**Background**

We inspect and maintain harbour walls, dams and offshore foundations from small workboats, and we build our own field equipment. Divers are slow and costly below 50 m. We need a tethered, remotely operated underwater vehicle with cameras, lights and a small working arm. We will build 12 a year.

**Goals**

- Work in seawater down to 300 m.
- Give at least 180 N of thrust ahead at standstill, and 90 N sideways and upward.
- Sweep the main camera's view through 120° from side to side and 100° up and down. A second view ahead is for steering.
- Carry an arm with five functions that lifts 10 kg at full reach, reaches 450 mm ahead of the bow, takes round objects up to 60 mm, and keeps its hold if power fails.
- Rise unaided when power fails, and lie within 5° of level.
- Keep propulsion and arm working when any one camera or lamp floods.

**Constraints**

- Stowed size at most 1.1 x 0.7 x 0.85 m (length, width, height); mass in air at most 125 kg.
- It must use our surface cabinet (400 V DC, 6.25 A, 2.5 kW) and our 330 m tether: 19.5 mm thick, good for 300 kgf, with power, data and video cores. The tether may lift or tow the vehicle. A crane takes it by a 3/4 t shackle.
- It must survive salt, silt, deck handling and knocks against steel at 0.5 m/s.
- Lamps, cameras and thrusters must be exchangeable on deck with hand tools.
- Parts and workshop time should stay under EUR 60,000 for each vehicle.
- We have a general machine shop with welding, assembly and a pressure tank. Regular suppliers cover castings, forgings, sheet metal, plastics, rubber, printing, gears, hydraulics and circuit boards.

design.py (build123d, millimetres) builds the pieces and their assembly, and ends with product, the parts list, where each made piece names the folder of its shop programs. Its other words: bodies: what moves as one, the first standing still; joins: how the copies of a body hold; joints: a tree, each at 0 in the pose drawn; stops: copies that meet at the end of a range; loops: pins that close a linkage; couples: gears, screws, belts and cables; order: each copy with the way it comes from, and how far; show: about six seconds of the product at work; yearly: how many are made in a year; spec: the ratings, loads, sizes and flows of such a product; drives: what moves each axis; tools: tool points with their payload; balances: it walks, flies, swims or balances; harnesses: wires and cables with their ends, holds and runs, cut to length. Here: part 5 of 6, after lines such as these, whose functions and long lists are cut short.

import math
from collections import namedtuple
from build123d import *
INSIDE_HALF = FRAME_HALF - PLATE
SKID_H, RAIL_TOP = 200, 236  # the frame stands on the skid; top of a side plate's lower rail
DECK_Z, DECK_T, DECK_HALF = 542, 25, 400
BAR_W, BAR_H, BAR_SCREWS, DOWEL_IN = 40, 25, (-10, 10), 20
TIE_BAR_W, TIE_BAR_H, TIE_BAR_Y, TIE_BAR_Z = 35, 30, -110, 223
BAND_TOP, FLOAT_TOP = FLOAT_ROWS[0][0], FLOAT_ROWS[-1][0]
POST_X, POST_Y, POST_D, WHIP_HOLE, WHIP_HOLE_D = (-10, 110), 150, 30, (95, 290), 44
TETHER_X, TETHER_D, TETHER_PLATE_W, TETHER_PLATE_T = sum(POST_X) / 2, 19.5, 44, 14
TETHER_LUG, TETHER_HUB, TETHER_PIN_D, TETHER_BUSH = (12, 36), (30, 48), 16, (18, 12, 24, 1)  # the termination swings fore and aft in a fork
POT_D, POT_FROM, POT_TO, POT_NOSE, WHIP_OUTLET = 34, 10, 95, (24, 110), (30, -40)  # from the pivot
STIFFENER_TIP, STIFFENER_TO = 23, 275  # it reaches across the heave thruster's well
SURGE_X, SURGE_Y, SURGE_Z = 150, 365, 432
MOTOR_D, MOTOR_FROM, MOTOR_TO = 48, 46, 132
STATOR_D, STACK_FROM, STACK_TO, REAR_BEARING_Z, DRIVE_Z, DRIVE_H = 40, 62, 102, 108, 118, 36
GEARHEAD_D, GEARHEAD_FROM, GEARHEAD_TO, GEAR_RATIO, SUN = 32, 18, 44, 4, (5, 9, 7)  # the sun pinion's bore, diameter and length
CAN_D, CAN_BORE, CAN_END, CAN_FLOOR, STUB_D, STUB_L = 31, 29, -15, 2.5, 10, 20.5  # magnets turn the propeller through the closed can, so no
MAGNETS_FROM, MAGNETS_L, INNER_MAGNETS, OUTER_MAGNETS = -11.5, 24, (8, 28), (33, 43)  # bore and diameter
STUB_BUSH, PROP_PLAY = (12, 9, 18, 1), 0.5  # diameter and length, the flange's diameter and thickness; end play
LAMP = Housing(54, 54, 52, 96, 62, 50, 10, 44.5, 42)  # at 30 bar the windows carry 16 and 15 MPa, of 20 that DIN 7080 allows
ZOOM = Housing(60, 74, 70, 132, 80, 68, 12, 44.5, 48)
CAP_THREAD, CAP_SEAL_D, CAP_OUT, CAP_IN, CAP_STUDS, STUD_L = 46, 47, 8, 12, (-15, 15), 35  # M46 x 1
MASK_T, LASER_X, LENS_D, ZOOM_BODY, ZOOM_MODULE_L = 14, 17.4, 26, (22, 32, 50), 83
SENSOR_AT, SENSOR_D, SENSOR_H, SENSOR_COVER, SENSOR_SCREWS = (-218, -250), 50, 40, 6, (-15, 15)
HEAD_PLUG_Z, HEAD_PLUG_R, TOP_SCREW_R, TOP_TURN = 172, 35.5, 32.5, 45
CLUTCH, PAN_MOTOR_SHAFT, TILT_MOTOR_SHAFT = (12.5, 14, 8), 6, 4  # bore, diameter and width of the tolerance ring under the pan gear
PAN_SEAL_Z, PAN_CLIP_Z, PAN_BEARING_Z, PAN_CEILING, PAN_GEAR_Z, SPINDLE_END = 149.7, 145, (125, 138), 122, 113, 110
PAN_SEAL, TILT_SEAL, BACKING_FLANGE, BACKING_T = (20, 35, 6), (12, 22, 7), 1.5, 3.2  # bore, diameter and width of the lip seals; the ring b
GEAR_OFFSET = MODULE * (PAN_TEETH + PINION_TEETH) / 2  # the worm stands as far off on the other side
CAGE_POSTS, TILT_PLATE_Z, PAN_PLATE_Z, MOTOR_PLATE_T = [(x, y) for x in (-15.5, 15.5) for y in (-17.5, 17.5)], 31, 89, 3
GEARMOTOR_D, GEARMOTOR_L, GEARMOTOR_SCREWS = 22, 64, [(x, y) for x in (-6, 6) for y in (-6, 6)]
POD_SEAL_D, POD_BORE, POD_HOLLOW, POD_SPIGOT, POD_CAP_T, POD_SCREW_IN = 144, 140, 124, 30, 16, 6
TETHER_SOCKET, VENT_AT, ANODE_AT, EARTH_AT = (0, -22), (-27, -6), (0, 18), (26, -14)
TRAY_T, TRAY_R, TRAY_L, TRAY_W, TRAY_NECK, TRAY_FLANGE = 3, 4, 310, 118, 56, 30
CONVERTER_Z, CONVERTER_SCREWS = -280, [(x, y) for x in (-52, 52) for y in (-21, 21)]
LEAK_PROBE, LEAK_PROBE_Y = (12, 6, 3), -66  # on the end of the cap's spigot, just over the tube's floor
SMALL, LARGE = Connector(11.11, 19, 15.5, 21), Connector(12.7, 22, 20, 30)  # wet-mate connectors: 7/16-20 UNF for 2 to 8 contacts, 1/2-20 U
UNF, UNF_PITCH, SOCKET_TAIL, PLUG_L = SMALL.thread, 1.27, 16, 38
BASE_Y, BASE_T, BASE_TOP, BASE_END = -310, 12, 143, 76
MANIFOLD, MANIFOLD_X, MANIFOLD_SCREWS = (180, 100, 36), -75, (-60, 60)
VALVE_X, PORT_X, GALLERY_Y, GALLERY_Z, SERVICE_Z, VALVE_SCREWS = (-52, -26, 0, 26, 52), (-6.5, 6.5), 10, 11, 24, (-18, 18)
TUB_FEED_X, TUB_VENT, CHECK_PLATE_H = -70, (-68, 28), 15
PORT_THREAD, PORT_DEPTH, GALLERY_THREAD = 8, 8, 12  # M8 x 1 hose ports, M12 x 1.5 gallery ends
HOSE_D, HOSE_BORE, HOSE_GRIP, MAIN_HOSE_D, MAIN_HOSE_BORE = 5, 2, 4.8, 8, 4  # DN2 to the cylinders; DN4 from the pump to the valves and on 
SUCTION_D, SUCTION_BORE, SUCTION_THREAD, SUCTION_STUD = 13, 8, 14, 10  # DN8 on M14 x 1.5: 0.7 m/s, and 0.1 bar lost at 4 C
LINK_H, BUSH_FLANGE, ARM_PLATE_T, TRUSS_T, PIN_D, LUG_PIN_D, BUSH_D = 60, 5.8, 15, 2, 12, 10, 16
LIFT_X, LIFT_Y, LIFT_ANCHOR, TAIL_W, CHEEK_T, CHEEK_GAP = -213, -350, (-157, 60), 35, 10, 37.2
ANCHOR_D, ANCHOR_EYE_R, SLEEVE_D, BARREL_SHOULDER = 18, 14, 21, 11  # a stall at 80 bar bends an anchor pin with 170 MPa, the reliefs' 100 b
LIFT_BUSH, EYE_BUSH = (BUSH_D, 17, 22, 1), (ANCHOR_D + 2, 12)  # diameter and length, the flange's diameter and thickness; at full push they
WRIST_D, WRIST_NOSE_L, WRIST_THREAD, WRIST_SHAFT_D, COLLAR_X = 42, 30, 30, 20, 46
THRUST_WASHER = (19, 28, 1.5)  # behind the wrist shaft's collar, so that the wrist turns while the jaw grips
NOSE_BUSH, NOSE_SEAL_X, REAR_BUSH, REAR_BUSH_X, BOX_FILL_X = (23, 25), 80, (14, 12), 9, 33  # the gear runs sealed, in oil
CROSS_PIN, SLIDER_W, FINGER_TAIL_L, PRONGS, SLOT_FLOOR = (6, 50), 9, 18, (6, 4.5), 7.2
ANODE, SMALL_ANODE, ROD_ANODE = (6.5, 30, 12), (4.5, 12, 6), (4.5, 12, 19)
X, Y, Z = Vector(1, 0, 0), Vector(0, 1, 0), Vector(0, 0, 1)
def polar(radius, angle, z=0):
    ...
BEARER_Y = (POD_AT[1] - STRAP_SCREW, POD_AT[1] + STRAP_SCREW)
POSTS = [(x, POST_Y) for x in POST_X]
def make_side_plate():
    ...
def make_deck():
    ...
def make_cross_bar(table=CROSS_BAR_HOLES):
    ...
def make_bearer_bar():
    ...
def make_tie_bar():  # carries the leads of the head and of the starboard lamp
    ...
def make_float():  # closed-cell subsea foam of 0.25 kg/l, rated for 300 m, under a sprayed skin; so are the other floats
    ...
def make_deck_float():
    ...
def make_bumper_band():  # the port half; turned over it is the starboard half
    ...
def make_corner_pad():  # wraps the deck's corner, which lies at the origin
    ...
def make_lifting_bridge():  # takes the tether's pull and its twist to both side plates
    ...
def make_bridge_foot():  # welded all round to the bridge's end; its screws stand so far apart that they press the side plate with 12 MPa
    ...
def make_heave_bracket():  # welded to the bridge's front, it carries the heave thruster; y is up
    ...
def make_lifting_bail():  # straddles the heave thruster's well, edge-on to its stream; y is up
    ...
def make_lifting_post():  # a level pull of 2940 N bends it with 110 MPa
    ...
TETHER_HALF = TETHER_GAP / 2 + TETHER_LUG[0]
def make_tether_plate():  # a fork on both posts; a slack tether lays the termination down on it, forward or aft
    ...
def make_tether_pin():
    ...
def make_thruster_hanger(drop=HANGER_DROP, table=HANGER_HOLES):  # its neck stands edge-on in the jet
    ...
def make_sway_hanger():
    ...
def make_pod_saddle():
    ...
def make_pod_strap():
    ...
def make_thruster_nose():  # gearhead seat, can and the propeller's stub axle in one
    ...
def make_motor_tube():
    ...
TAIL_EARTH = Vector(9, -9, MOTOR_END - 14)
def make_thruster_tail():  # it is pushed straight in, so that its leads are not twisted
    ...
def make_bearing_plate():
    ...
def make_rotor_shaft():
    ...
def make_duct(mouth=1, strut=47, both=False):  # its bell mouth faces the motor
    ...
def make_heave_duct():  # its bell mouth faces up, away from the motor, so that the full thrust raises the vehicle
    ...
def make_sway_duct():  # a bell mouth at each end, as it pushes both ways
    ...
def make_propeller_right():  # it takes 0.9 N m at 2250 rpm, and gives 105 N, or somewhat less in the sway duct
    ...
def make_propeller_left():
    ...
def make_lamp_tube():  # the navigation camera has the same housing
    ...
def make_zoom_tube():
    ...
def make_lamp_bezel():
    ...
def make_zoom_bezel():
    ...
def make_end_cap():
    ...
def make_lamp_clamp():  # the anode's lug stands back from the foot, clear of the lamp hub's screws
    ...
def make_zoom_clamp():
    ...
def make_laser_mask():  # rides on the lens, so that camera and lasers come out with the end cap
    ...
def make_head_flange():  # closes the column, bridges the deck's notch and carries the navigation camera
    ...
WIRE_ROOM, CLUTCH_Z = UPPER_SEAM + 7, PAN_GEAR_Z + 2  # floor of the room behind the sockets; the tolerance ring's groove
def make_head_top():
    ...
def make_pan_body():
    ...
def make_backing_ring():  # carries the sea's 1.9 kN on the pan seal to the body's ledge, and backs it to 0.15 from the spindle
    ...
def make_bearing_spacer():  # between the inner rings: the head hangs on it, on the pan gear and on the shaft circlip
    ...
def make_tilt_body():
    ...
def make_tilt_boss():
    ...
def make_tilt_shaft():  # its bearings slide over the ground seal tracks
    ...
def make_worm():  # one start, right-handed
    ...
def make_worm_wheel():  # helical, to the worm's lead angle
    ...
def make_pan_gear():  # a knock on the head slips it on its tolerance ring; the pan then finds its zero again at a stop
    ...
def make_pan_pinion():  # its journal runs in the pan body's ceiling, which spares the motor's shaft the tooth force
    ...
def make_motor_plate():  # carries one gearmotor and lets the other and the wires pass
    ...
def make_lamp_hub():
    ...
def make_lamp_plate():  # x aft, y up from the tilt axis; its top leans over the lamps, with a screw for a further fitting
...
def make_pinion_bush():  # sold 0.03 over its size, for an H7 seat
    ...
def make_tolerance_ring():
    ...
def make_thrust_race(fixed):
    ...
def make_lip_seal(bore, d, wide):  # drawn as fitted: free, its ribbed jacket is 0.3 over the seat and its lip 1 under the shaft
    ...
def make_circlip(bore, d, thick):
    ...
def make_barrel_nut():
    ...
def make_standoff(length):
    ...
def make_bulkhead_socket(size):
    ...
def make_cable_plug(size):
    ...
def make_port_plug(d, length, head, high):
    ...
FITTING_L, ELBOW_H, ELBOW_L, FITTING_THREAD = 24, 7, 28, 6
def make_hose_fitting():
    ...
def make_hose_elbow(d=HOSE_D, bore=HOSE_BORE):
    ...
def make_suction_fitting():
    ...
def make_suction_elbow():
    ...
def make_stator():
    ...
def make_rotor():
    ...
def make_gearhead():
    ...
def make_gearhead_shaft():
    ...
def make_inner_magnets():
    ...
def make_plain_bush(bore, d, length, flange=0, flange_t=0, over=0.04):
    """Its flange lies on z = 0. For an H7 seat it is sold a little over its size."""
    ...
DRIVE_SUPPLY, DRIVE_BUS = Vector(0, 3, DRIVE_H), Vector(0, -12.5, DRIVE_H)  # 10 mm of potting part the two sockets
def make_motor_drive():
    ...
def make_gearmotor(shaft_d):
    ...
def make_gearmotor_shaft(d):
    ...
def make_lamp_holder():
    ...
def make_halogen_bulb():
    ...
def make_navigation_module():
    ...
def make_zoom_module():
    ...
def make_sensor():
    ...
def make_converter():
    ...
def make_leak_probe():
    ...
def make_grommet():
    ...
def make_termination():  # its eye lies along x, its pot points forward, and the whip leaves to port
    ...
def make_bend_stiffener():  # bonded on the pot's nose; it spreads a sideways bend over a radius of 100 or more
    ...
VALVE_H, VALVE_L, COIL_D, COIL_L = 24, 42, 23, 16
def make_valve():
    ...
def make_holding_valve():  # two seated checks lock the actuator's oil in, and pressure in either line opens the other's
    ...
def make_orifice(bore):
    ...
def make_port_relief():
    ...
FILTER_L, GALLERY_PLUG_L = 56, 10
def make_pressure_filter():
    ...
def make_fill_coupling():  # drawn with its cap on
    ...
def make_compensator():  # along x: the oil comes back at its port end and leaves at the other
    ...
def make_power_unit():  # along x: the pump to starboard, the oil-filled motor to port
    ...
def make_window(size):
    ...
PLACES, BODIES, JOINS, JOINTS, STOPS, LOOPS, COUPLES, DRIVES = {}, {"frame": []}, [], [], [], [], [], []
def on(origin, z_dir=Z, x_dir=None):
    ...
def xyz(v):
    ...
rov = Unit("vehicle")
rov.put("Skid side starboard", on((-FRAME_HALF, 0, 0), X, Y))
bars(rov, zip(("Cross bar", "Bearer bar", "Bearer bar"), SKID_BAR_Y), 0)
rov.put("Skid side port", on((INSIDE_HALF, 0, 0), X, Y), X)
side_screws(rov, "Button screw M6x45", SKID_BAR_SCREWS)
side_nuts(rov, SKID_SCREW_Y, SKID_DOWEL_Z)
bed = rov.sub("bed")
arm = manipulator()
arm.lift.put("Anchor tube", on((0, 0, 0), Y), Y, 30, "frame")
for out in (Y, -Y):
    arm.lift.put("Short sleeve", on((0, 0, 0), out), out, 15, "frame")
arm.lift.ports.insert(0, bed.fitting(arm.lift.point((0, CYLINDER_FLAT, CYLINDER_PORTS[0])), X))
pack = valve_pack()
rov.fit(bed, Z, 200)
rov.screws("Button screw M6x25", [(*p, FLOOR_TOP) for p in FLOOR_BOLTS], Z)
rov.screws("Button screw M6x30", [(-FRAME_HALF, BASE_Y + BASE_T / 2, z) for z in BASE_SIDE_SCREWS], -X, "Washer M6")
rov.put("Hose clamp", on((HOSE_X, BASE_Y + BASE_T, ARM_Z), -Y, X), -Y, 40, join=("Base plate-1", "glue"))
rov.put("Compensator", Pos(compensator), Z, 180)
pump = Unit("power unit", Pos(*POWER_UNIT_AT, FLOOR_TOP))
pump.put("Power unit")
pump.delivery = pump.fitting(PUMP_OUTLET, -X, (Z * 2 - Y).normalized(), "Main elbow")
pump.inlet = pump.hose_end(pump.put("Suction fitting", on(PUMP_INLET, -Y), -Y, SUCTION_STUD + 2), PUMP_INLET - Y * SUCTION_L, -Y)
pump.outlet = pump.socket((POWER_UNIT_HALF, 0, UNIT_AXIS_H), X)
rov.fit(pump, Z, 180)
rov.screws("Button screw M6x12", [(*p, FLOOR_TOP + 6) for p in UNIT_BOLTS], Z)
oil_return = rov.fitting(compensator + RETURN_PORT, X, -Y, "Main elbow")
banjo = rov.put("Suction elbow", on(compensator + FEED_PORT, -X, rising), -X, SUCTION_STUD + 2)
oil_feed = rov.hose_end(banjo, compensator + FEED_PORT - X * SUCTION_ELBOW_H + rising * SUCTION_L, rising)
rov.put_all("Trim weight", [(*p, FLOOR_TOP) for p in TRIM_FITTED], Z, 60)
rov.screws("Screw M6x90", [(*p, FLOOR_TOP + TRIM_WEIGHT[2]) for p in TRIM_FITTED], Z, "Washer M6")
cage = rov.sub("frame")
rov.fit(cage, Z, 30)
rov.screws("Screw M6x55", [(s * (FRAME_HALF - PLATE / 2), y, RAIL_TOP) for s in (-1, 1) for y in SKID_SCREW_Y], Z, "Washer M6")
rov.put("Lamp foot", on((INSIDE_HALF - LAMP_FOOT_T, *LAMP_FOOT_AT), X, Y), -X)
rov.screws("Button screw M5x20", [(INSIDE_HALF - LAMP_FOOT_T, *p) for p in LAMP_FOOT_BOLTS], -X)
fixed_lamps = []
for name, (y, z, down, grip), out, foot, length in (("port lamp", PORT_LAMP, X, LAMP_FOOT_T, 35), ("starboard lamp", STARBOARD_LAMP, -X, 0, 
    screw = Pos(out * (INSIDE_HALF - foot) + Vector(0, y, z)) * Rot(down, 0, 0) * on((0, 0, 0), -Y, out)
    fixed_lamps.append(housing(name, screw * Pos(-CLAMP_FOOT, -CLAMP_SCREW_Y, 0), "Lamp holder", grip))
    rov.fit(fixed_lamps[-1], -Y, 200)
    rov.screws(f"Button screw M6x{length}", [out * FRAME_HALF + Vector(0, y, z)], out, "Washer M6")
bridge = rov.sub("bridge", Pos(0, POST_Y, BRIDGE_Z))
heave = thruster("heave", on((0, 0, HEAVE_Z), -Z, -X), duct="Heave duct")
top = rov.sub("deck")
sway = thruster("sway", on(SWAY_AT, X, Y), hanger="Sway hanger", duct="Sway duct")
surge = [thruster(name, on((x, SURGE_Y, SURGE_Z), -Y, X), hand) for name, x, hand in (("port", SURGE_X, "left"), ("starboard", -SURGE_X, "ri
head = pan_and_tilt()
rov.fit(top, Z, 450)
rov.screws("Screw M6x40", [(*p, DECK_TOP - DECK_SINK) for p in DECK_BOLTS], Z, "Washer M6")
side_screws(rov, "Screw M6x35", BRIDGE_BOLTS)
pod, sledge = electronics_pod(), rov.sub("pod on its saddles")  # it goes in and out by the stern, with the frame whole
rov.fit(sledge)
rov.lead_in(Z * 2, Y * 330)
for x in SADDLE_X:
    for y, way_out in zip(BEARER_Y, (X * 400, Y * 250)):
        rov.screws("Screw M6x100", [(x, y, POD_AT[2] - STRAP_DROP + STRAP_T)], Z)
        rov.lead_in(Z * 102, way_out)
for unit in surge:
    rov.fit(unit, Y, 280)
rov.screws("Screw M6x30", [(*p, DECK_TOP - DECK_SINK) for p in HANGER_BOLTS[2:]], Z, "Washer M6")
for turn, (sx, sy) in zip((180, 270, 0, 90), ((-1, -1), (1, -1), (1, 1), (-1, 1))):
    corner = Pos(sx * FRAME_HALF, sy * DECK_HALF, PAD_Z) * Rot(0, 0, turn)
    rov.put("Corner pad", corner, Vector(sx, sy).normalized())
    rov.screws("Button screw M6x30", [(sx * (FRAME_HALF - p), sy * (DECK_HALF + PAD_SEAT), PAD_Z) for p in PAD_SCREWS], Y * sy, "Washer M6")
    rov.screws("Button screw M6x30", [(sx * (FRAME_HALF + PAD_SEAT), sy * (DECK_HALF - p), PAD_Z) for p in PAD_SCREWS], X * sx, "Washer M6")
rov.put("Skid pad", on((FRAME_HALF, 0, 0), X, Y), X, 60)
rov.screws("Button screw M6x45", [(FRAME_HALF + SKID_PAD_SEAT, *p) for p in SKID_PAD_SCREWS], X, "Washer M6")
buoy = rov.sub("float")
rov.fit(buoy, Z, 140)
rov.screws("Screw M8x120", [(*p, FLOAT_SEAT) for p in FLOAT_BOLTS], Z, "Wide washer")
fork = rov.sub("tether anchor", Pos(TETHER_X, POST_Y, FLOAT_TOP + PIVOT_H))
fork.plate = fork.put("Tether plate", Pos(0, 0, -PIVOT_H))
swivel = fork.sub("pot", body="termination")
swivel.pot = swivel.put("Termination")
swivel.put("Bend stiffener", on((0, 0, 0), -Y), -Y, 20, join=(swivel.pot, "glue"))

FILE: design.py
for out in (X, -X):
    swivel.put("Tether bush", on(out * TETHER_HUB[1] / 2, out), out, 15, join=(swivel.pot, "press"))
fork.fit(swivel, Z, 40)
fork.put("Tether pin", on((0, 0, 0), X), -X, 80)
for out in (X, -X):
    fork.screws("Screw M8x16", [out * TETHER_HALF], out, "Wide washer")
rov.fit(fork, Z, 20)
rov.screws("Screw M12x35", [(*p, FLOAT_TOP + TETHER_PLATE_T) for p in POSTS], Z)
fork.joint("tether", "hinge", "frame", "termination", (0, 0, 0), -X, [0, 180], holds_by="load")  # it follows the tether's pull
STOPS.extend({"joint": "tether", "at": end, "between": [swivel.pot, fork.plate]} for end in (0, 180))


# ======== Wiring and hoses
# 400 V, 6.25 A: from the surface cabinet down the tether to the power board; 330 m of 4 mm2 lose 18 V. A 2 A fuse and a lead each feed
#   the four thrusters' drives (0.7 A, limited to 0.9 A), the hydraulic power unit (1.1 A) and the converter (1.1 A).
# Earth: from the tether to a screw in the pod's cap, and through the power board to a screw in each thruster, to the power unit and
#   to the converter, whose minus output it holds down. It also bonds the thrusters to the pod's anode. The 400 V floats, and the
#   cabinet's insulation monitor opens the contactor at the first leak; until then two suppressors hold the RS485 bus to earth.
#   Lamps, cameras, head and valve pack see only the converter's 24 V.
# 24 V, 20 A: from the converter to the control board. Four lamps (3.1 A each; a 5 A fuse, a switch and two cores each), the pan
#   and tilt motors (a bridge each, limited to 0.21 and 0.36 A; head lead) and the valve board (ten solenoids of 0.25 A, pulsed for slow moves; valve pack lead).
# 12 V, 1 A: from the control board to both cameras; the zoom camera feeds its lasers.
# 5 V, 1 A: the control board's logic; it stays on the board, and pulls the leak probe's input up through 100 k (leak probe tail).
# 5 V, 0.35 A: from a second, short-proof regulator through a resettable fuse to the two absolute encoders (A is clock, B data, each
#   through 4.7 k) and the depth and heading sensor (head lead).
# Drives, power unit and valve board share one RS485 bus. Zoom and sensor have another, so a flooded head leaves the vehicle under way.
# Telemetry and both video pairs go up the tether.
# The stop button, on the surface hand box, opens the cabinet's contactor and so cuts every drive. There is no brake or fan.

HARNESSES = []
BUS, HEAD_BUS, LEAK_NETS, DRIVE_NAMES = ["BUS_A", "BUS_B"], ["HEAD_A", "HEAD_B"], ["LEAK", "GND"], ("PORT", "STBD", "PUMP", "HEAVE", "SWAY")
CONTROL_PINS = {
    "J1": ["+24V", "+24V", "GND", "GND"],
    **{f"J{k + 1}": [f"LAMP{k}+", f"LAMP{k}-"] for k in range(1, 5)},
    "J6": ["+12V", "GND", "ZOOM_P", "ZOOM_N", *HEAD_BUS],
    "J7": ["PAN_M1", "PAN_M2", "TILT_M1", "TILT_M2", "+5V_HEAD", "GND", "PAN_A", "PAN_B", "TILT_A", "TILT_B", *HEAD_BUS],
    "J8": ["+12V", "GND", "NAV_P", "NAV_N"],
    "J9": ["LINK_A", "LINK_B", "ZOOM_P", "ZOOM_N", "NAV_P", "NAV_N"],
    "J10": ["+24V_VALVES", "GND", *BUS],
    "J11": BUS,
    "J13": LEAK_NETS,
}
POWER_PINS = {"J1": ["+400V", "0V", "PE"], **{f"J{k}": [f"HV_{name}", "0V", "PE", *BUS] for k, name in enumerate(DRIVE_NAMES, 2)}, "J7": ["HV_CONVERTER", "0V", "PE"], "J8": BUS}
VALVE_PINS = {**{f"J{k}": ["+24V_VALVES", f"COIL{k}A", f"COIL{k}B"] for k in range(1, 6)}, "J6": CONTROL_PINS["J10"]}
SENSOR_NETS, TETHER_NETS = ["+5V_HEAD", "GND", *HEAD_BUS], POWER_PINS["J1"] + CONTROL_PINS["J9"]
AMPS = {"+400V": 6.25, "HV_": 1.1, "LAMP": 3.1, "+24V_VALVES": 1.3, "+24V": 7.8, "+12V": 0.5, "PAN_M": 0.21, "TILT_M": 0.36, "COIL": 0.25, "+5V": 0.1}
COLOURS = ("red", "black", "white", "blue", "orange", "brown", "yellow", "green", "violet", "grey", "pink", "turquoise")
LENGTHS = {  # free length of each stretch of each harness
    "Bus link": [115], "24 V feed": [85], "Navigation camera tail": [38], "Zoom camera tail": [38], "Port lamp tail": [36], "Upper head lamp tail": [36],
    "Lower head lamp tail": [36], "Starboard lamp tail": [36], "Head loom": [37, 140, 70, 120], "Valve pack tail": [100], "Navigation camera lead": [160, 380, 405],
    "Head lead": [130, 265, 415], "Zoom camera lead": [120, 295, 450], "Port lamp lead": [325, 355], "Starboard lamp lead": [355, 114, 114, 238],
    "Valve pack lead": [230, 380], "Head lamps lead": [342, 83, 450, 150], "Sensor lead": [220], "Tether": [750], "Slew hose 1": [337, 278], "Slew hose 2": [352, 348],
    "Elbow hose 1": [367, 380], "Elbow hose 2": [392, 410], "Wrist hose 1": [412, 385, 248], "Wrist hose 2": [427, 380, 238], "Jaw hose 1": [447, 380, 273],
    "Jaw hose 2": [467, 372, 308], "Pod tail 1": [115], "Pod tail 2": [125], "Pod tail 3": [125], "Pod tail 4": [115], "Pod tail 7": [110], "Pod tail 8": [145],
    "Pod tail 9": [125], "Pod tail 10": [130], "Pod tail 11": [130], "Pod tail 12": [130], "Pod tail 13": [130], "Pod tail 6": [105, 110], "Tether tail": [23, 130, 155, 115],
    "Leak probe tail": [75, 110], "Converter feed": [225], "Sway thruster tail": [70, 75, 70], "Heave thruster tail": [70, 75, 70], "Starboard thruster tail": [70, 75, 70],
    "Port thruster tail": [70, 75, 70], "Outer laser": [29], "Inner laser": [29], "Valve 1": [55], "Valve 2": [55], "Valve 3": [55], "Valve 4": [55], "Valve 5": [55],
    "Sway thruster lead": [135, 270], "Heave thruster lead": [155, 135, 150], "Power unit lead": [200, 124], "Starboard thruster lead": [180, 350, 160],
    "Port thruster lead": [340], "Whip": [595, 265, 200], "Pressure hose": [352, 220], "Return hose": [140], "Suction hose": [220], "Lift hose 1": [150], "Lift hose 2": [210],
}


def cores(nets):
    """Net, colour and current of each wire; a return carries what its supply does."""
    rows = []
    for net, colour in zip(nets, COLOURS):
        amps = rows[-1][2] if net in ("GND", "0V") else next((a for start, a in AMPS.items() if net.startswith(start)), 0.05)
        rows.append((net, "green-yellow" if net == "PE" else colour, amps))
    return rows


def wires(a, a_nets, b, b_nets, size):
    """A wire for each net that two ends share."""
    return [[net, f"{a}.{a_nets.index(net) + 1}", f"{b}.{b_nets.index(net) + 1}", f"{size} {colour}", amps] for net, colour, amps in cores(a_nets) if net in b_nets]


def cable(kind, d, nets, a="a", b="b", thick=(), mm2=1.5, first_pin=1):
    rows = [[net, str(first_pin + k - 1), str(k), colour + f" {mm2:g} mm2" * (net in thick), amps] for k, (net, colour, amps) in enumerate(cores(nets), 1)]
    return {"kind": kind, "d": d, "from": a, "to": b, "cores": rows}


def harness(name, ends, runs, holds=None, cover=None, **more):
    """In each run, the free length follows every end or hold but the last."""
    lengths, laid = iter(LENGTHS.get(name, ())), []
    for run in runs:
        via = [v for stop in run[:-1] for v in ([stop, next(lengths, 0)] if isinstance(stop, str) else [xyz(stop)])] + run[-1:]
        laid.append({"via": via, "cover": cover} if cover else via)
    HARNESSES.append({"name": name, "ends": ends, "holds": holds or {}, "runs": laid, **more})


def terminal(unit, copy, by, at, out, **more):
    return {"on": copy, "by": by, "at": xyz(unit.point(at)), "out": xyz(unit.way(out)), **more}


def tail_of(socket, by="lead"):
    return terminal(socket, socket.part, by, (0, 0, -SOCKET_TAIL), -Z)


def plug_on(socket):
    """The plugs of the head, the port lamp and the valve pack come in from the bow."""
    plug, out = rov.copy(socket.plug, socket.frame, socket.body), socket.way(Z)
    detour = {
        head.camera.outlet: [Z * -70, X * 110], head.outlet: [X * 45], head.sensor_outlet: [X * -45], **{lamp.outlet: [X * -60] for lamp in head.lamps},
        fixed_lamps[0].outlet: [X * -70], pack.outlet: [X * 60, Z * 120],
    }.get(socket)
    rov.step([plug], out, 14)
    if detour:
        rov.lead_in(out * 14, *detour, Y * -260)
    return terminal(socket, plug, "mould", (0, 0, PLUG_L), Z)


def header(board, ref):
    """The housing goes on after the leads are through their bulkhead."""
    return {"board": f"{board} board-1", "ref": ref, "fitted_in_place": True, "keyed": "numbered sleeve, and cut to reach its own header"}


def tie(copy, at, along):
    return {"tie": copy, "at": xyz(at), "along": xyz(Vector(along).normalized())}


def lead(name, a, b, way, *cables):
    """One cable or hose from end to end; its way lists points and holds."""
    holds = {f"h{k}": stop for k, stop in enumerate(way) if isinstance(stop, dict)}
    harness(name, {"a": a, "b": b}, [["a", *(f"h{k}" if isinstance(stop, dict) else stop for k, stop in enumerate(way)), "b"]], holds, cables=list(cables))


# ---- Inside the pod
POD_HEADERS = {1: "J8", 2: "J7", 3: "J6", 4: "J5", 7: "J2", 8: "J10", 9: "J6", 10: "J5", 11: "J4", 12: "J3", 13: "J2"}
POD_NETS, pod_open = {}, pod.tray_screws[-1]
for k, ref in POD_HEADERS.items():
    board, pins = ("Control", CONTROL_PINS[ref]) if k < 9 else ("Power", POWER_PINS[ref])
    POD_NETS[k] = pins
    size = {2: "AWG20 PTFE", 5: "AWG22 PTFE 600 V", 12: "AWG26 PTFE"}.get(len(pins), "AWG24 PTFE")
    way = [(-46, 0, -35), (-46, 30, -70)] if k == 8 else [(0.85 * SOCKET_AT[k].X, math.copysign(max(abs(SOCKET_AT[k].Y), 34), 8 - k), -70)]
    ends = {"a": tail_of(pod.outlets[k]), "b": header(board, ref)}
    harness(f"Pod tail {k}", ends, [["a", *map(pod.point, way), "b"]], cover="twisted", after=pod_open, wires=wires("a", POD_NETS[k], "b", pins, size))

LAMP_NETS = {k: CONTROL_PINS[f"J{9 - k}"] for k in range(4, 8)}
POD_NETS[6] = LAMP_NETS[6] + LAMP_NETS[5]
harness(
    "Pod tail 6", {"a": tail_of(pod.outlets[6]), "b": header("Control", "J3"), "c": header("Control", "J4")},
    [["a", pod.point((-41, 34, -70)), "b"], ["a", pod.point((-28, 38, -70)), "c"]],
    cover="twisted", after=pod_open, wires=wires("a", POD_NETS[6], "b", LAMP_NETS[6], "AWG20 PTFE") + wires("a", POD_NETS[6], "c", LAMP_NETS[5], "AWG20 PTFE"),
)
harness(
    "Tether tail",
    {"a": tail_of(pod.outlets[0]), "power": header("Power", "J1"), "data": header("Control", "J9"), "earth": terminal(pod, pod.earth, "ring M4", (*EARTH_AT, -0.5), polar(1, 20), row=xyz(-X), after=pod.earth)},
    [
        ["a", "fork"],
        ["fork", pod.point((46, -38, -85)), "power"],
        ["fork", pod.point((42, -4, -50)), pod.point((50, 30, -75)), "data"],
        ["fork", pod.point((20, -16, -45)), pod.point((48, -8, -35)), pod.point((54, -8, -12)), "earth"],
    ],
    {"fork": {"at": xyz(pod.point((*TETHER_SOCKET, -22))), "along": xyz(-X)}},
    after=pod_open,
    wires=wires("a", TETHER_NETS, "power", POWER_PINS["J1"], "AWG18 PTFE 600 V") + wires("a", TETHER_NETS, "earth", ["PE"], "AWG18 PTFE 600 V") + wires("a", TETHER_NETS, "data", CONTROL_PINS["J9"], "AWG24 PTFE 600 V"),
)
harness(
    "Bus link", {"a": header("Control", "J11"), "b": header("Power", "J8")}, [["a", *map(pod.point, [(32, 28, -72), (35, 0, -52), (33, -28, -72)]), "b"]],
    cover="twisted", after=pod_open, wires=wires("a", BUS, "b", BUS, "AWG24 PTFE"),
)
harness(
    "Leak probe tail",
    {"a": terminal(pod, pod.probe, "lead", (-LEAK_PROBE[0] / 2, LEAK_PROBE_Y, -POD_SPIGOT - LEAK_PROBE[2] / 2), -X, pitch=1.5, row=xyz(Z)), "b": header("Control", "J13")},
    [["a", pod.point((-36, -55, -32)), "tape", pod.point((-60, 10, -50)), pod.point((-54, 30, -80)), "b"]],
    {"tape": {"by": "tape", "on": pod.cap, "at": xyz(pod.point(polar(LEAK_PROBE_Y, 25, -POD_SPIGOT - 1))), "along": xyz(pod.way(polar(1, 115)))}},
    cover="twisted", after=pod_open, wires=wires("a", LEAK_NETS, "b", LEAK_NETS, "AWG26 PTFE"),
)
CONVERTER_TOP = TRAY_T / 2 + 22
harness(
    "Converter feed",
    {"a": header("Power", "J7"), "b": terminal(pod, pod.converter, "ferrule", (-35, CONVERTER_TOP, CONVERTER_Z + 14), Y, pitch=8, row=xyz(Y))},
    [["a", *map(pod.point, [(-44, -42, -140), (-40, -25, -220), (-35, -10, -237), (-35, 25, -237), (-35, 46, -251)]), "b"]],
    after=pod_open, wires=wires("a", POWER_PINS["J7"], "b", POWER_PINS["J7"], "AWG22 PTFE 600 V"),
)
harness(
    "24 V feed",
    {"a": terminal(pod, pod.converter, "ferrule", (25, CONVERTER_TOP, CONVERTER_Z + 14), Y, pitch=5, row=xyz(Y)), "b": header("Control", "J1")},
    [["a", pod.point((22, 52, -237)), "b"]],
    after=pod_open, wires=[[net, f"a.{k}", f"b.{k}", "AWG16 PTFE " + ("black" if net == "GND" else "red"), AMPS["+24V"]] for k, net in enumerate(CONTROL_PINS["J1"], 1)],
)

# ---- Inside the thrusters, lamps, cameras, head and valve pack
DEVICES = {1: head.camera, 2: head, 3: head.zoom, 4: fixed_lamps[0], 5: head.lamps[1], 6: head.lamps[0], 7: fixed_lamps[1], 8: pack, 9: sway, 10: heave, 11: pump, 12: surge[1], 13: surge[0]}
for k in (9, 10, 12, 13):  # the slack lets the tail be drawn off
    unit, nets = DEVICES[k], POD_NETS[k]
    ends = {
        "supply": terminal(unit, unit.drive, "Mini-Fit 1x2", DRIVE_SUPPLY + Z * DRIVE_Z, Z, row=xyz(unit.way(X))),
        "bus": terminal(unit, unit.drive, "JST PH 2", DRIVE_BUS + Z * DRIVE_Z, Z, row=xyz(unit.way(X))),
        "earth": terminal(unit, unit.earth, "ring M4", TAIL_EARTH - Z * 0.5, Y, row=xyz(unit.way(-Z))),
        "b": tail_of(unit.outlet),
    }
    coils = {"supply": ((11, 60, 17), (14, 0, 20), (12, -50, 17)), "bus": ((14, 220, 23), (14, 160, 21), (9, 120, 15)), "earth": ((15, 90, 3), (14, 150, 7), (6, 170, 11))}
    runs = [[end, *(unit.point(polar(r, a, TAIL_EARTH.Z - drop)) for r, a, drop in coil), "b"] for end, coil in coils.items()]
    rows = [row for end, pins in zip(coils, (nets[:2], BUS, ["PE"])) for row in wires(end, pins, "b", nets, "AWG24 PTFE 600 V")]
    harness(f"{unit.name} tail".capitalize(), ends, runs, after=unit.drive, wires=rows)
for k in (1, 3, 4, 5, 6, 7):
    unit, lamp, nets = DEVICES[k], k in LAMP_NETS, LAMP_NETS.get(k) or POD_NETS[k]
    ends = {"a": tail_of(unit.outlet), "b": terminal(unit, unit.load, "ferrule" if lamp else f"JST PH {len(nets)}", (0, 0, CAP_IN + STUD_L), -Z, row=xyz(unit.way(Y)))}
    harness(f"{unit.name} tail".capitalize(), ends, [["a", "b"]], after=unit.load, wires=wires("a", nets, "b", nets, "AWG20 PTFE" if lamp else "AWG26 PTFE"))
LASER_NETS = ["LASER+", "LASER-"]
for (laser, back), side, name in zip(head.zoom.lasers.items(), (-1, 1), ("Outer", "Inner")):
    ends = {"a": terminal(head.zoom, head.zoom.load, "solder", (side * ZOOM_BODY[0] / 2, 0, 92), X * side), "b": terminal(head.zoom, laser, "lead", back, -Z)}
    harness(f"{name} laser", ends, [["a", "b"]], after=laser, wires=wires("a", LASER_NETS, "b", LASER_NETS, "AWG28 PTFE"))

MOTOR_NETS = {axis: [f"{axis}_M1", f"{axis}_M2", "+5V_HEAD", "GND", f"{axis}_A", f"{axis}_B"] for axis in ("PAN", "TILT")}
harness(
    "Head loom",
    {
        "a": tail_of(head.outlet, "solder"),
        "sensor": tail_of(head.sensor_outlet, "solder"),
        "pan": terminal(head, head.pan_motor, "lead", (0, -GEAR_OFFSET, PAN_PLATE_Z - GEARMOTOR_L), -Z),
        "tilt": terminal(head, head.tilt_motor, "lead", (0, GEAR_OFFSET, TILT_PLATE_Z + MOTOR_PLATE_T + GEARMOTOR_L), Z),
    },
    [
        ["a", head.point((0, 6, HEAD_PLUG_Z + 6)), "sensor"],
        ["a", *map(head.point, [(0, 0, WIRE_ROOM), (0, 0, SPINDLE_END), (-3, 0, PAN_PLATE_Z)]), "post"],
        ["post", *map(head.point, [(-13, 0, TILT_PLATE_Z), (-9, -7, 16)]), "pan"],
        ["post", *map(head.point, [(-8, -4, 42), (-10, 3, 60), (-15, 0, PAN_PLATE_Z), (-11, 10, 110)]), "tilt"],
    ],
    {"post": tie(head.posts[0], head.point((-17, -12.5, 56)), -Z) | {"after": "@head pan drive"}},
    after="@head neck",
    wires=[row for end, nets in (("pan", MOTOR_NETS["PAN"]), ("tilt", MOTOR_NETS["TILT"]), ("sensor", SENSOR_NETS)) for row in wires("a", POD_NETS[2], end, nets, "AWG28 PTFE")],
)
for k, (valve, x) in enumerate(zip(pack.valves, VALVE_X), 1):
    ends, nets = {"a": terminal(pack, valve, "lead", (x, (VALVE_L + COIL_L) / 2, -CHECK_PLATE_H - (VALVE_H + COIL_D) / 2), -Z), "b": header("Valve", f"J{k}")}, VALVE_PINS[f"J{k}"]
    harness(f"Valve {k}", ends, [["a", pack.point((x, 29, -57)), pack.point((x, 20, -66)), "b"]], after=pack.board_screws[-1], wires=wires("a", nets, "b", nets, "AWG26 PTFE"))
harness(
    "Valve pack tail", {"a": tail_of(pack.outlet), "b": header("Valve", "J6")}, [["a", *map(pack.point, [(50, 4, -66), (25, -2, -66), (30, -18, -66)]), "b"]],
    cover="twisted", after=pack.board_screws[-1], wires=wires("a", POD_NETS[8], "b", POD_NETS[8], "AWG24 PTFE"),
)


# ---- Moulded leads from the pod to each device
def on_tie_bar(x, lane):
    return tie("Tie bar-1", (x, TIE_BAR_Y + 8 * lane, TIE_BAR_Z + TIE_BAR_H / 2 + 3.5), -X)


def on_strut(z, along, port=1, aft=-1):
    """A side plate's inner strut."""
    return tie(f"Side plate-{2 if port > 0 else 1}", (port * (INSIDE_HALF - 4), aft * (82 + 0.457 * (z - RAIL_TOP)), z), along)


def on_bearer(x, aft, lane=14):
    return tie(f"Bearer bar-{3 + aft}", (x, BEARER_Y[aft] + (lane if aft else -lane), SKID_H + BAR_H + 3.5), -X)


LAMP_CABLE, DRIVE_CABLE = ("black 2x0.5 robot cable", 5), ("black 5x0.5 cable, twisted pairs, 600 V", 6.6)
LEADS = {  # each but the last is tied so that its slack reaches no propeller
    1: (("black 4x0.25 cable, twisted pairs", 5), [(242, 215, 360), on_strut(430, (0, -0.2, 1), 1, 1), (254, 125, 470), on_strut(430, -Y), (225, -210, 455), (130, -165, 510), (20, -150, 520), (0, -178, 550)]),
    2: (("red 12x0.14 cable, twisted pairs", 7), [(240, 198, 350), on_strut(345, -Y, 1, 1), (250, -10, 285), on_strut(288, (0, -1, 0.6)), (250, -165, 365), (230, -190, 438), (160, -180, 500)]),
    3: (("black 6x0.14 robot cable, twisted pairs", 5), [(238, 172, 355), on_strut(322, (0, -1, -0.4), 1, 1), (240, -40, 262), on_tie_bar(185, -1.5), (110, -170, 262), (60, -150, 320), (85, -140, 380)]),
    4: (LAMP_CABLE, [(232, 125, 365), (245, 0, 310), on_strut(312, (0, -1, 0.6)), (238, -160, 375), (156, -160, 465), (174, -160, 515)]),
    7: (LAMP_CABLE, [(224, 90, 305), (200, -40, 255), *(on_tie_bar(x, 1.5) for x in (75, -35, -145)), (-205, -115, 300), (-222, -165, 355)]),
    8: (("black 4x0.5 cable, twisted pairs", 6.2), [(234, 85, 272), (248, 25, 215), tie("Skid side port-1", (INSIDE_HALF - 4, -40, 195), -Y), (200, -130, 175), (125, -200, 140), (100, -245, 65)]),
    9: (DRIVE_CABLE, [(234, 115, 250), on_bearer(185, 0, 4), (135, 62, 265), (115, 55, 340), (95, 58, 398)]),
    10: (DRIVE_CABLE, [(244, 122, 243), on_bearer(200, 0), on_bearer(70, 0), (20, 45, 215)]),
    11: (DRIVE_CABLE, [(236, 205, 232), (250, 255, 188), tie("Skid side port-1", (INSIDE_HALF - 4, 298, 135), -Z), (256, 262, 90)]),
    12: (DRIVE_CABLE, [(244, 210, 315), on_strut(400, (0, -0.6, 1), 1, 1), (215, 105, 462), (110, 90, 445), tie("Thruster tail-2", (-20, 83, 422), -X), (-110, 86, 428)]),
    13: (DRIVE_CABLE, [(236, 215, 335), (236, 130, 420), (195, 82, 436)]),
}
for k, (kind, way) in LEADS.items():
    lead(f"{DEVICES[k].name} lead".capitalize(), plug_on(pod.outlets[k]), plug_on(DEVICES[k].outlet), way, cable(*kind, POD_NETS[k]))
harness(  # the upper lamp's cores go on from the lower lamp's plug
    "Head lamps lead", {"a": plug_on(pod.outlets[6]), "b": plug_on(head.lamps[0].outlet), "c": plug_on(head.lamps[1].outlet)},
    [["a", (226, 100, 330), (210, -45, 255), "h1", "h2", (-70, -120, 270), (-100, -150, 330), "b"], ["b", (-97, -170, 387), "c"]],
    {"h1": on_tie_bar(130, 0), "h2": on_tie_bar(50, -1)},
    cables=[cable("black 4x0.34 robot cable", 5.4, POD_NETS[6]), cable(*LAMP_CABLE, LAMP_NETS[5], "b", "c", first_pin=3)],
)
lead(
    "Sensor lead", terminal(rov, "Sensor-1", "mould", (*SENSOR_AT, DECK_Z - SENSOR_H - 8), -Z), plug_on(head.sensor_outlet),
    [(-190, -240, 468), (-140, -215, 475), (-90, -205, 510)], cable("yellow 4x0.25 cable, twisted pairs", 5, SENSOR_NETS),
)

# ---- The tether is potted in its termination, whose whip goes down through the float to the pod
nose, whip = terminal(swivel, swivel.pot, "mould", Y * -POT_NOSE[1], -Y), terminal(swivel, swivel.pot, "mould", WHIP_OUTLET, X)
lead(
    "Tether", nose, {"by": "open", "body": swivel.body, "at": [249, -615, 594], "out": xyz(Vector(-40, 100, 45).normalized())},
    [swivel.point(Y * -STIFFENER_TO), (53, -200, 730), (82, -300, 722), (140, -390, 700), (195, -480, 657)],
    cable("yellow 9x0.25 cable, aramid braid, twisted pairs, 600 V", TETHER_D, TETHER_NETS, thick=TETHER_NETS[:3], mm2=4),
)
WHIP_LOOP = [(135, 118, 733), (175, 170, 735), (165, 245, 742), (112, 286, 732)]  # lets the termination swing

WHIP_TIE = tie("Motor tube-3", (SURGE_X - MOTOR_D / 2 - 5, 255, SURGE_Z), (0, -1, -1))  # keeps it out of the port propeller's intake
lead(
    "Whip", whip, plug_on(pod.outlets[0]),
    [*WHIP_LOOP, (*WHIP_HOLE, 680), (*WHIP_HOLE, 580), WHIP_TIE, (116, 254, 380), (112, 286, 295), tie("Bearer bar-4", (175, BEARER_Y[1] + 12, SKID_H + BAR_H + 5), X), (248, 235, 260)],
    cable("black 9x0.25 cable, twisted pairs, 600 V", 9, TETHER_NETS, thick=TETHER_NETS[:3]),
)

# ---- Hoses: pump, filter, pressure gallery, valve, holding valve, orifice, cylinder, the same way back, return gallery, compensator, pump. The oil is ISO VG 15.
HOSE, MAIN_HOSE = ({"kind": f"black hydraulic hose {d}x{bore}, aramid braid, 250 bar", "d": d, "from": "a", "to": "b"} for d, bore in ((HOSE_D, HOSE_BORE), (MAIN_HOSE_D, MAIN_HOSE_BORE)))
SUCTION_HOSE = {"kind": f"black hydraulic suction hose {SUCTION_D}x{SUCTION_BORE}, textile braid", "d": SUCTION_D, "from": "a", "to": "b"}
lead("Pressure hose", pump.delivery, pack.inlet, [(-125, 160, 190), (-180, 88, 194.5), tie("Skid side starboard-1", (4.5 - INSIDE_HALF, -42, 195), -Y), (-248, -115, 195), (-232, -170, 172)], MAIN_HOSE)
lead("Return hose", pack.drain, oil_return, [(90, -182, 105)], MAIN_HOSE)
lead("Suction hose", oil_feed, pump.inlet, [(-76, 10, 112)], SUCTION_HOSE)
lead("Lift hose 1", pack.ports[1], arm.lift.ports[0], [(-115, -140, 100), (-135, -165, 62)], HOSE)
lead("Lift hose 2", pack.ports[0], arm.lift.ports[1], [(-172, -138, 118), (LIFT_X, -200, 92)], HOSE)
ARM_HOSES = [  # from the lowest in the clamp, a pair to each valve: the fitting, and the way from the loop before the shoulder
    ("Slew hose 1", arm.slew.ports[1], []),
    ("Slew hose 2", arm.slew.ports[0], [(-140, -478, 56)]),
    ("Elbow hose 1", arm.elbow.ports[0], [(-140, -470, 63), (-120, -430, 60)]),
    ("Elbow hose 2", arm.elbow.ports[1], [(-110, -484, 66), (-62, -458, 58)]),
]
for n, (name, port) in enumerate(zip(("Wrist hose 1", "Wrist hose 2", "Jaw hose 1", "Jaw hose 2"), arm.forearm.ports)):
    eye = {"by": "Hose guide-1", "at": xyz(arm.guide.point(GUIDE_EYES[n])), "along": xyz(arm.guide.way(X))}
    ARM_HOSES.append((name, port, [(-120, -480, 88 + 4 * n), eye, (-15 - 8 * n, -378, 116), (15 + 4 * n, -338 + 6 * n, 125)]))
for n, ((name, port, way), z) in enumerate(zip(ARM_HOSES, HOSE_Z)):
    clamp = {"by": "Hose clamp-1", "at": [HOSE_X, BASE_Y + BASE_T / 2, z], "along": xyz(-Y)}
    behind = [(MANIFOLD_X + SERVICE_X[n + 2] - 30, -130 + 2 * n, 124 + 4 * n), (-205, -128 + 2 * n, z + 34), (HOSE_X, -200, z + 10)]
    lead(name, pack.ports[n + 2], port, [*behind, clamp, (HOSE_X, -430, z), (-212, -474, 48 + 0.8 * (z - 60)), *way], HOSE)


def copies(name, piece):
    return [place * piece for place in PLACES[name]]


if __name__ == "__main__":
    assembly = Compound(children=[
        *copies("Side plate", make_side_plate()),  # Side plate
        *copies("Deck", make_deck()),  # Deck
        *copies("Cross bar", make_cross_bar()),  # Cross bar
        *copies("Bearer bar", make_bearer_bar()),  # Bearer bar
        *copies("Tie bar", make_tie_bar()),  # Tie bar
        *copies("Float", make_float()),  # Float
        *copies("Deck float", make_deck_float()),  # Deck float
        *copies("Bumper band", make_bumper_band()),  # Bumper band
        *copies("Corner pad", make_corner_pad()),  # Corner pad
        *copies("Lifting bridge", make_lifting_bridge()),  # Lifting bridge
        *copies("Bridge foot", make_bridge_foot()),  # Bridge foot
        *copies("Heave bracket", make_heave_bracket()),  # Heave bracket
        *copies("Lifting bail", make_lifting_bail()),  # Lifting bail
        *copies("Lifting post", make_lifting_post()),  # Lifting post
        *copies("Tether plate", make_tether_plate()),  # Tether plate
        *copies("Tether pin", make_tether_pin()),  # Tether pin
        *copies("Thruster hanger", make_thruster_hanger()),  # Thruster hanger
        *copies("Sway hanger", make_sway_hanger()),  # Sway hanger
        *copies("Pod saddle", make_pod_saddle()),  # Pod saddle
        *copies("Pod strap", make_pod_strap()),  # Pod strap
        *copies("Thruster nose", make_thruster_nose()),  # Thruster nose
        *copies("Motor tube", make_motor_tube()),  # Motor tube
        *copies("Thruster tail", make_thruster_tail()),  # Thruster tail
        *copies("Bearing plate", make_bearing_plate()),  # Bearing plate
        *copies("Rotor shaft", make_rotor_shaft()),  # Rotor shaft
        *copies("Duct", make_duct()),  # Duct
        *copies("Heave duct", make_heave_duct()),  # Heave duct
        *copies("Sway duct", make_sway_duct()),  # Sway duct
        *copies("Propeller right", make_propeller_right()),  # Propeller right
        *copies("Propeller left", make_propeller_left()),  # Propeller left
        *copies("Lamp tube", make_lamp_tube()),  # Lamp tube
        *copies("Zoom tube", make_zoom_tube()),  # Zoom tube
        *copies("Lamp bezel", make_lamp_bezel()),  # Lamp bezel
        *copies("Zoom bezel", make_zoom_bezel()),  # Zoom bezel
        *copies("End cap", make_end_cap()),  # End cap
        *copies("Lamp clamp", make_lamp_clamp()),  # Lamp clamp
        *copies("Zoom clamp", make_zoom_clamp()),  # Zoom clamp
        *copies("Laser mask", make_laser_mask()),  # Laser mask
        *copies("Head flange", make_head_flange()),  # Head flange
        *copies("Head top", make_head_top()),  # Head top
        *copies("Pan body", make_pan_body()),  # Pan body
        *copies("Backing ring", make_backing_ring()),  # Backing ring
        *copies("Bearing spacer", make_bearing_spacer()),  # Bearing spacer
        *copies("Tilt body", make_tilt_body()),  # Tilt body
        *copies("Tilt boss", make_tilt_boss()),  # Tilt boss
        *copies("Tilt shaft", make_tilt_shaft()),  # Tilt shaft
        *copies("Worm", make_worm()),  # Worm
        *copies("Worm wheel", make_worm_wheel()),  # Worm wheel
        *copies("Pan gear", make_pan_gear()),  # Pan gear
        *copies("Pan pinion", make_pan_pinion()),  # Pan pinion
        *copies("Motor plate", make_motor_plate()),  # Motor plate
        *copies("Lamp hub", make_lamp_hub()),  # Lamp hub
        *copies("Lamp plate", make_lamp_plate()),  # Lamp plate
        *copies("Lamp foot", make_lamp_foot()),  # Lamp foot
        *copies("Pod tube", make_pod_tube()),  # Pod tube
        *copies("Pod dome", make_pod_dome()),  # Pod dome
        *copies("Pod cap", make_pod_cap()),  # Pod cap
        *copies("Board tray", make_board_tray()),  # Board tray
        *copies("Heat shoe", make_heat_shoe()),  # Heat shoe
        *copies("Control board", make_control_board()),  # Control board
        *copies("Power board", make_power_board()),  # Power board
        *copies("Valve board", make_valve_board()),  # Valve board
        *copies("Skid side port", make_skid_side_port()),  # Skid side port
        *copies("Skid side starboard", make_skid_side_starboard()),  # Skid side starboard
        *copies("Skid pad", make_skid_pad()),  # Skid pad
        *copies("Skid floor", make_skid_floor()),  # Skid floor
        *copies("Skid float", make_skid_float()),  # Skid float
        *copies("Side float", make_side_float()),  # Side float
        *copies("Long side float", make_long_side_float()),  # Long side float
        *copies("Trim weight", make_trim_weight()),  # Trim weight
        *copies("Base plate", make_base_plate()),  # Base plate
        *copies("Hose clamp", make_hose_clamp()),  # Hose clamp
        *copies("Manifold", make_manifold()),  # Manifold
        *copies("Valve tub", make_valve_tub()),  # Valve tub
        *copies("Arm cheek", make_arm_cheek()),  # Arm cheek
        *copies("Yoke", make_yoke()),  # Yoke
        *copies("Arm plate", make_arm_plate()),  # Arm plate
        *copies("Hose guide", make_hose_guide()),  # Hose guide
        *copies("Arm truss", make_arm_truss()),  # Arm truss
        *copies("Flanged bush", make_flanged_bush()),  # Flanged bush
        *copies("Long sleeve", make_long_sleeve()),  # Long sleeve
        *copies("Short sleeve", make_short_sleeve()),  # Short sleeve
        *copies("Anchor tube", make_anchor_tube()),  # Anchor tube
        *copies("Arm pin", make_arm_pin()),  # Arm pin
        *copies("Anchor pin", make_anchor_pin()),  # Anchor pin
        *copies("Lift pin", make_lift_pin()),  # Lift pin
        *copies("Finger pin", make_finger_pin()),  # Finger pin
        *copies("Cylinder barrel", make_cylinder_barrel()),  # Cylinder barrel
        *copies("Cylinder gland", make_cylinder_gland()),  # Cylinder gland
        *copies("Gland nut", make_gland_nut()),  # Gland nut
        *copies("Piston rod", make_piston_rod()),  # Piston rod
        *copies("Rod eye", make_rod_eye()),  # Rod eye
        *copies("Forearm", make_forearm()),  # Forearm
        *copies("Wrist box", make_wrist_box()),  # Wrist box
        *copies("Rack piston", make_rack_piston()),  # Rack piston
        *copies("Piston head", make_piston_head()),  # Piston head
        *copies("Rack plug", make_rack_plug()),  # Rack plug
        *copies("Wrist shaft", make_wrist_shaft()),  # Wrist shaft
        *copies("Wrist nose", make_wrist_nose()),  # Wrist nose
        *copies("Seal keeper", make_seal_keeper()),  # Seal keeper
        *copies("Jaw piston", make_jaw_piston()),  # Jaw piston
        *copies("Jaw rod", make_jaw_rod()),  # Jaw rod
        *copies("Crosshead", make_crosshead()),  # Crosshead
        *copies("Sliding block", make_sliding_block()),  # Sliding block
        *copies("Jaw body", make_jaw_body()),  # Jaw body
        *copies("Jaw plate", make_jaw_plate()),  # Jaw plate
        *copies("Finger", make_finger()),  # Finger
        *copies("Earth screw", make_screw("Screw", 4, 8)),  # Earth screw
        *copies("Anode", make_ring(*ANODE)),  # Anode
        *copies("Small anode", make_ring(*SMALL_ANODE)),  # Small anode
        *copies("Rod anode", make_ring(*ROD_ANODE)),  # Rod anode
        *copies("Lock washer", make_ring(4.3, 8, 0.5)),  # Lock washer
        *copies("Pin washer", make_ring(6.4, 18, 1.6)),  # Pin washer
        *copies("Thrust washer", make_ring(*THRUST_WASHER)),  # Thrust washer
        *copies("Washer M6", make_ring(6.4, 12, 1.6)),  # Washer M6
        *copies("Wide washer", make_ring(8.4, 30, 4)),  # Wide washer
        *copies("Lock nut M8", make_lock_nut(8, 13, 6.8, 9.2)),  # Lock nut M8
        *copies("Cross pin", make_dowel(*CROSS_PIN)),  # Cross pin
        *copies("Expander plug", make_dowel(5.04, 6)),  # Expander plug
        *copies("Scaling laser", make_dowel(6, 14)),  # Scaling laser
        *copies("Tub seal", make_tub_seal()),  # Tub seal
        *copies("Pinion bush", make_pinion_bush()),  # Pinion bush
        *copies("Tolerance ring", make_tolerance_ring()),  # Tolerance ring
        *copies("Thrust race fixed", make_thrust_race(fixed=True)),  # Thrust race fixed
        *copies("Thrust race turning", make_thrust_race(fixed=False)),  # Thrust race turning
        *copies("Lip seal 12", make_lip_seal(*TILT_SEAL)),  # Lip seal 12
        *copies("Lip seal 20", make_lip_seal(*PAN_SEAL)),  # Lip seal 20
        *copies("Bore circlip", make_circlip(25.4, 31.4, 1.2)),  # Bore circlip
        *copies("Shaft circlip", make_circlip(13.4, 18, 1)),  # Shaft circlip
        *copies("Barrel nut", make_barrel_nut()),  # Barrel nut
        *copies("Bulkhead socket", make_bulkhead_socket(SMALL)),  # Bulkhead socket
        *copies("Cable plug", make_cable_plug(SMALL)),  # Cable plug
        *copies("Large bulkhead socket", make_bulkhead_socket(LARGE)),  # Large bulkhead socket
        *copies("Large cable plug", make_cable_plug(LARGE)),  # Large cable plug
        *copies("Gallery plug", make_port_plug(GALLERY_THREAD, GALLERY_PLUG_L, 17, 3)),  # Gallery plug
        *copies("Case relief", make_port_plug(PORT_THREAD, FITTING_THREAD, 12, 5)),  # Case relief
        *copies("Vacuum plug", make_port_plug(UNF, 12, 18, 5)),  # Vacuum plug
        *copies("Hose fitting", make_hose_fitting()),  # Hose fitting
        *copies("Hose elbow", make_hose_elbow()),  # Hose elbow
        *copies("Main elbow", make_hose_elbow(MAIN_HOSE_D, MAIN_HOSE_BORE)),  # Main elbow
        *copies("Suction fitting", make_suction_fitting()),  # Suction fitting
        *copies("Suction elbow", make_suction_elbow()),  # Suction elbow
        *copies("Stator", make_stator()),  # Stator
        *copies("Rotor", make_rotor()),  # Rotor
        *copies("Gearhead", make_gearhead()),  # Gearhead
        *copies("Gearhead shaft", make_gearhead_shaft()),  # Gearhead shaft
        *copies("Sun pinion", make_ring(*SUN)),  # Sun pinion
        *copies("Inner magnets", make_inner_magnets()),  # Inner magnets
        *copies("Outer magnets", make_ring(*OUTER_MAGNETS, MAGNETS_L)),  # Outer magnets
        *copies("Propeller bush", make_plain_bush(STUB_D + 0.04, *STUB_BUSH, over=0)),  # Propeller bush
        *copies("Lift bush", make_plain_bush(PIN_D + 0.02, *LIFT_BUSH)),  # Lift bush
        *copies("Anchor bush", make_plain_bush(ANCHOR_D + 0.02, *EYE_BUSH)),  # Anchor bush
        *copies("Plain bush", make_plain_bush(PIN_D + 0.02, *REAR_BUSH)),  # Plain bush
        *copies("Wrist bush", make_plain_bush(WRIST_SHAFT_D + 0.02, *NOSE_BUSH)),  # Wrist bush
        *copies("Tether bush", make_plain_bush(TETHER_PIN_D + 0.04, *TETHER_BUSH)),  # Tether bush
        *copies("Motor drive", make_motor_drive()),  # Motor drive
        *copies("Pan motor", make_gearmotor(PAN_MOTOR_SHAFT)),  # Pan motor
        *copies("Tilt motor", make_gearmotor(TILT_MOTOR_SHAFT)),  # Tilt motor
        *copies("Pan motor shaft", make_gearmotor_shaft(PAN_MOTOR_SHAFT)),  # Pan motor shaft
        *copies("Tilt motor shaft", make_gearmotor_shaft(TILT_MOTOR_SHAFT)),  # Tilt motor shaft
        *copies("Lamp holder", make_lamp_holder()),  # Lamp holder
        *copies("Halogen bulb", make_halogen_bulb()),  # Halogen bulb
        *copies("Navigation module", make_navigation_module()),  # Navigation module
        *copies("Zoom module", make_zoom_module()),  # Zoom module
        *copies("Sensor", make_sensor()),  # Sensor
        *copies("Converter", make_converter()),  # Converter
        *copies("Leak probe", make_leak_probe()),  # Leak probe
        *copies("Grommet", make_grommet()),  # Grommet
        *copies("Termination", make_termination()),  # Termination
        *copies("Bend stiffener", make_bend_stiffener()),  # Bend stiffener
        *copies("Valve", make_valve()),  # Valve
        *copies("Holding valve", make_holding_valve()),  # Holding valve
        *copies("Orifice 0.2", make_orifice(0.2)),  # Orifice 0.2
        *copies("Orifice 0.25", make_orifice(0.25)),  # Orifice 0.25
        *copies("Orifice 0.4", make_orifice(0.4)),  # Orifice 0.4
        *copies("Port relief", make_port_relief()),  # Port relief
        *copies("Pressure filter", make_pressure_filter()),  # Pressure filter
        *copies("Fill coupling", make_fill_coupling()),  # Fill coupling
        *copies("Compensator", make_compensator()),  # Compensator
        *copies("Power unit", make_power_unit()),  # Power unit
        *copies("Lamp window", make_window(LAMP)),  # Lamp window
        *copies("Zoom window", make_window(ZOOM)),  # Zoom window
        *copies("Dowel 4x12", make_dowel(4, 12)),  # Dowel 4x12
        *copies("Dowel 10x35", make_dowel(10, 35)),  # Dowel 10x35
        *copies("Dowel 10x60", make_dowel(10, 60)),  # Dowel 10x60
        *copies("O-ring 4.5x1", make_o_ring(4.5, 1)),  # O-ring 4.5x1
        *copies("O-ring 5.6x2.4", make_o_ring(5.6, 2.4)),  # O-ring 5.6x2.4
        *copies("O-ring 7x1.5", make_o_ring(7, 1.5)),  # O-ring 7x1.5
        *copies("O-ring 8.1x1.6", make_o_ring(8.1, 1.6)),  # O-ring 8.1x1.6
        *copies("O-ring 11.5x1.5", make_o_ring(11.5, 1.5)),  # O-ring 11.5x1.5
        *copies("O-ring 11.5x2", make_o_ring(11.5, 2)),  # O-ring 11.5x2
        *copies("O-ring 16.5x2", make_o_ring(16.5, 2)),  # O-ring 16.5x2
        *copies("O-ring 17x1.5", make_o_ring(17, 1.5)),  # O-ring 17x1.5
        *copies("O-ring 19.5x2", make_o_ring(19.5, 2)),  # O-ring 19.5x2
        *copies("O-ring 21.5x2", make_o_ring(21.5, 2)),  # O-ring 21.5x2
        *copies("O-ring 22x2", make_o_ring(22, 2)),  # O-ring 22x2
        *copies("O-ring 33x2", make_o_ring(33, 2)),  # O-ring 33x2
        *copies("O-ring 38x1.5", make_o_ring(38, 1.5)),  # O-ring 38x1.5
        *copies("O-ring 40x1.5", make_o_ring(40, 1.5)),  # O-ring 40x1.5
        *copies("O-ring 44x1.5", make_o_ring(44, 1.5)),  # O-ring 44x1.5
        *copies("O-ring 46x2", make_o_ring(46, 2)),  # O-ring 46x2
        *copies("O-ring 52x2", make_o_ring(52, 2)),  # O-ring 52x2
        *copies("O-ring 64x2", make_o_ring(64, 2)),  # O-ring 64x2
        *copies("O-ring 139x3", make_o_ring(139, 3)),  # O-ring 139x3
        *copies("Bearing 624 inner", make_bearing_ring(624, outer=False)),  # Bearing 624 inner
        *copies("Bearing 624 outer", make_bearing_ring(624, outer=True)),  # Bearing 624 outer
        *copies("Bearing 6201 inner", make_bearing_ring(6201, outer=False)),  # Bearing 6201 inner
        *copies("Bearing 6201 outer", make_bearing_ring(6201, outer=True)),  # Bearing 6201 outer
        *copies("Bearing 6801 inner", make_bearing_ring(6801, outer=False)),  # Bearing 6801 inner
        *copies("Bearing 6801 outer", make_bearing_ring(6801, outer=True)),  # Bearing 6801 outer
        *copies("Bearing 6803 inner", make_bearing_ring(6803, outer=False)),  # Bearing 6803 inner
        *copies("Bearing 6803 outer", make_bearing_ring(6803, outer=True)),  # Bearing 6803 outer
        *copies("Bearing 6900 inner", make_bearing_ring(6900, outer=False)),  # Bearing 6900 inner
        *copies("Bearing 6900 outer", make_bearing_ring(6900, outer=True)),  # Bearing 6900 outer
        *copies("Bearing 6903 inner", make_bearing_ring(6903, outer=False)),  # Bearing 6903 inner
        *copies("Bearing 6903 outer", make_bearing_ring(6903, outer=True)),  # Bearing 6903 outer
        *copies("Standoff 8", make_standoff(8)),  # Standoff 8
        *copies("Standoff 35", make_standoff(35)),  # Standoff 35
        *copies("Standoff 45", make_standoff(45)),  # Standoff 45
        *copies("Standoff 50", make_standoff(50)),  # Standoff 50
        *copies("Standoff 55", make_standoff(55)),  # Standoff 55
        *copies("Button screw M4x6", make_screw("Button screw", 4, 6)),  # Button screw M4x6
        *copies("Button screw M4x12", make_screw("Button screw", 4, 12)),  # Button screw M4x12
        *copies("Button screw M4x25", make_screw("Button screw", 4, 25)),  # Button screw M4x25
        *copies("Button screw M5x20", make_screw("Button screw", 5, 20)),  # Button screw M5x20
        *copies("Button screw M6x10", make_screw("Button screw", 6, 10)),  # Button screw M6x10
        *copies("Button screw M6x12", make_screw("Button screw", 6, 12)),  # Button screw M6x12
        *copies("Button screw M6x20", make_screw("Button screw", 6, 20)),  # Button screw M6x20
        *copies("Button screw M6x25", make_screw("Button screw", 6, 25)),  # Button screw M6x25
        *copies("Button screw M6x30", make_screw("Button screw", 6, 30)),  # Button screw M6x30
        *copies("Button screw M6x35", make_screw("Button screw", 6, 35)),  # Button screw M6x35
        *copies("Button screw M6x45", make_screw("Button screw", 6, 45)),  # Button screw M6x45
        *copies("Screw M2x6", make_screw("Screw", 2, 6)),  # Screw M2x6
        *copies("Screw M3x6", make_screw("Screw", 3, 6)),  # Screw M3x6
        *copies("Screw M3x8", make_screw("Screw", 3, 8)),  # Screw M3x8
        *copies("Screw M3x10", make_screw("Screw", 3, 10)),  # Screw M3x10
        *copies("Screw M3x16", make_screw("Screw", 3, 16)),  # Screw M3x16
        *copies("Screw M3x45", make_screw("Screw", 3, 45)),  # Screw M3x45
        *copies("Screw M4x12", make_screw("Screw", 4, 12)),  # Screw M4x12
        *copies("Screw M4x14", make_screw("Screw", 4, 14)),  # Screw M4x14
        *copies("Screw M5x10", make_screw("Screw", 5, 10)),  # Screw M5x10
        *copies("Screw M5x12", make_screw("Screw", 5, 12)),  # Screw M5x12
        *copies("Screw M5x16", make_screw("Screw", 5, 16)),  # Screw M5x16
        *copies("Screw M5x20", make_screw("Screw", 5, 20)),  # Screw M5x20
        *copies("Screw M5x45", make_screw("Screw", 5, 45)),  # Screw M5x45
        *copies("Screw M5x50", make_screw("Screw", 5, 50)),  # Screw M5x50
        *copies("Screw M6x10", make_screw("Screw", 6, 10)),  # Screw M6x10
        *copies("Screw M6x20", make_screw("Screw", 6, 20)),  # Screw M6x20
        *copies("Screw M6x25", make_screw("Screw", 6, 25)),  # Screw M6x25
        *copies("Screw M6x30", make_screw("Screw", 6, 30)),  # Screw M6x30
        *copies("Screw M6x35", make_screw("Screw", 6, 35)),  # Screw M6x35
        *copies("Screw M6x40", make_screw("Screw", 6, 40)),  # Screw M6x40
        *copies("Screw M6x55", make_screw("Screw", 6, 55)),  # Screw M6x55
        *copies("Screw M6x90", make_screw("Screw", 6, 90)),  # Screw M6x90
        *copies("Screw M6x100", make_screw("Screw", 6, 100)),  # Screw M6x100
        *copies("Screw M8x16", make_screw("Screw", 8, 16)),  # Screw M8x16
        *copies("Screw M8x40", make_screw("Screw", 8, 40)),  # Screw M8x40
        *copies("Screw M8x100", make_screw("Screw", 8, 100)),  # Screw M8x100
        *copies("Screw M8x120", make_screw("Screw", 8, 120)),  # Screw M8x120
        *copies("Screw M12x25", make_screw("Screw", 12, 25)),  # Screw M12x25
        *copies("Screw M12x35", make_screw("Screw", 12, 35)),  # Screw M12x35
        *copies("Set screw M3x4", make_screw("Set screw", 3, 4)),  # Set screw M3x4
        *copies("Set screw M4x4", make_screw("Set screw", 4, 4)),  # Set screw M4x4
        *copies("Set screw M5x8", make_screw("Set screw", 5, 8)),  # Set screw M5x8
        *copies("Set screw M5x10", make_screw("Set screw", 5, 10)),  # Set screw M5x10
        *copies("Sunk screw M4x12", make_screw("Sunk screw", 4, 12)),  # Sunk screw M4x12
        *copies("Sunk screw M5x16", make_screw("Sunk screw", 5, 16)),  # Sunk screw M5x16
    ])


# ======== The product

STEEL, ALLOY, SHEET_ALLOY, ACETAL = "stainless steel 316", "aluminium 6061-T6", "aluminium 5052-H32", "acetal (POM)"
HARD_STEEL, RACK_STEEL = "stainless steel 17-4PH", "stainless steel 420"  # the first, aged to H1025, lies in the sea; the rack runs in oil
BRIGHT, BLACK, WHITE, BLACK_PLASTIC = "stainless steel", "#26282c anodised aluminium", "#f4f6f4 plastic", "#24262a plastic"
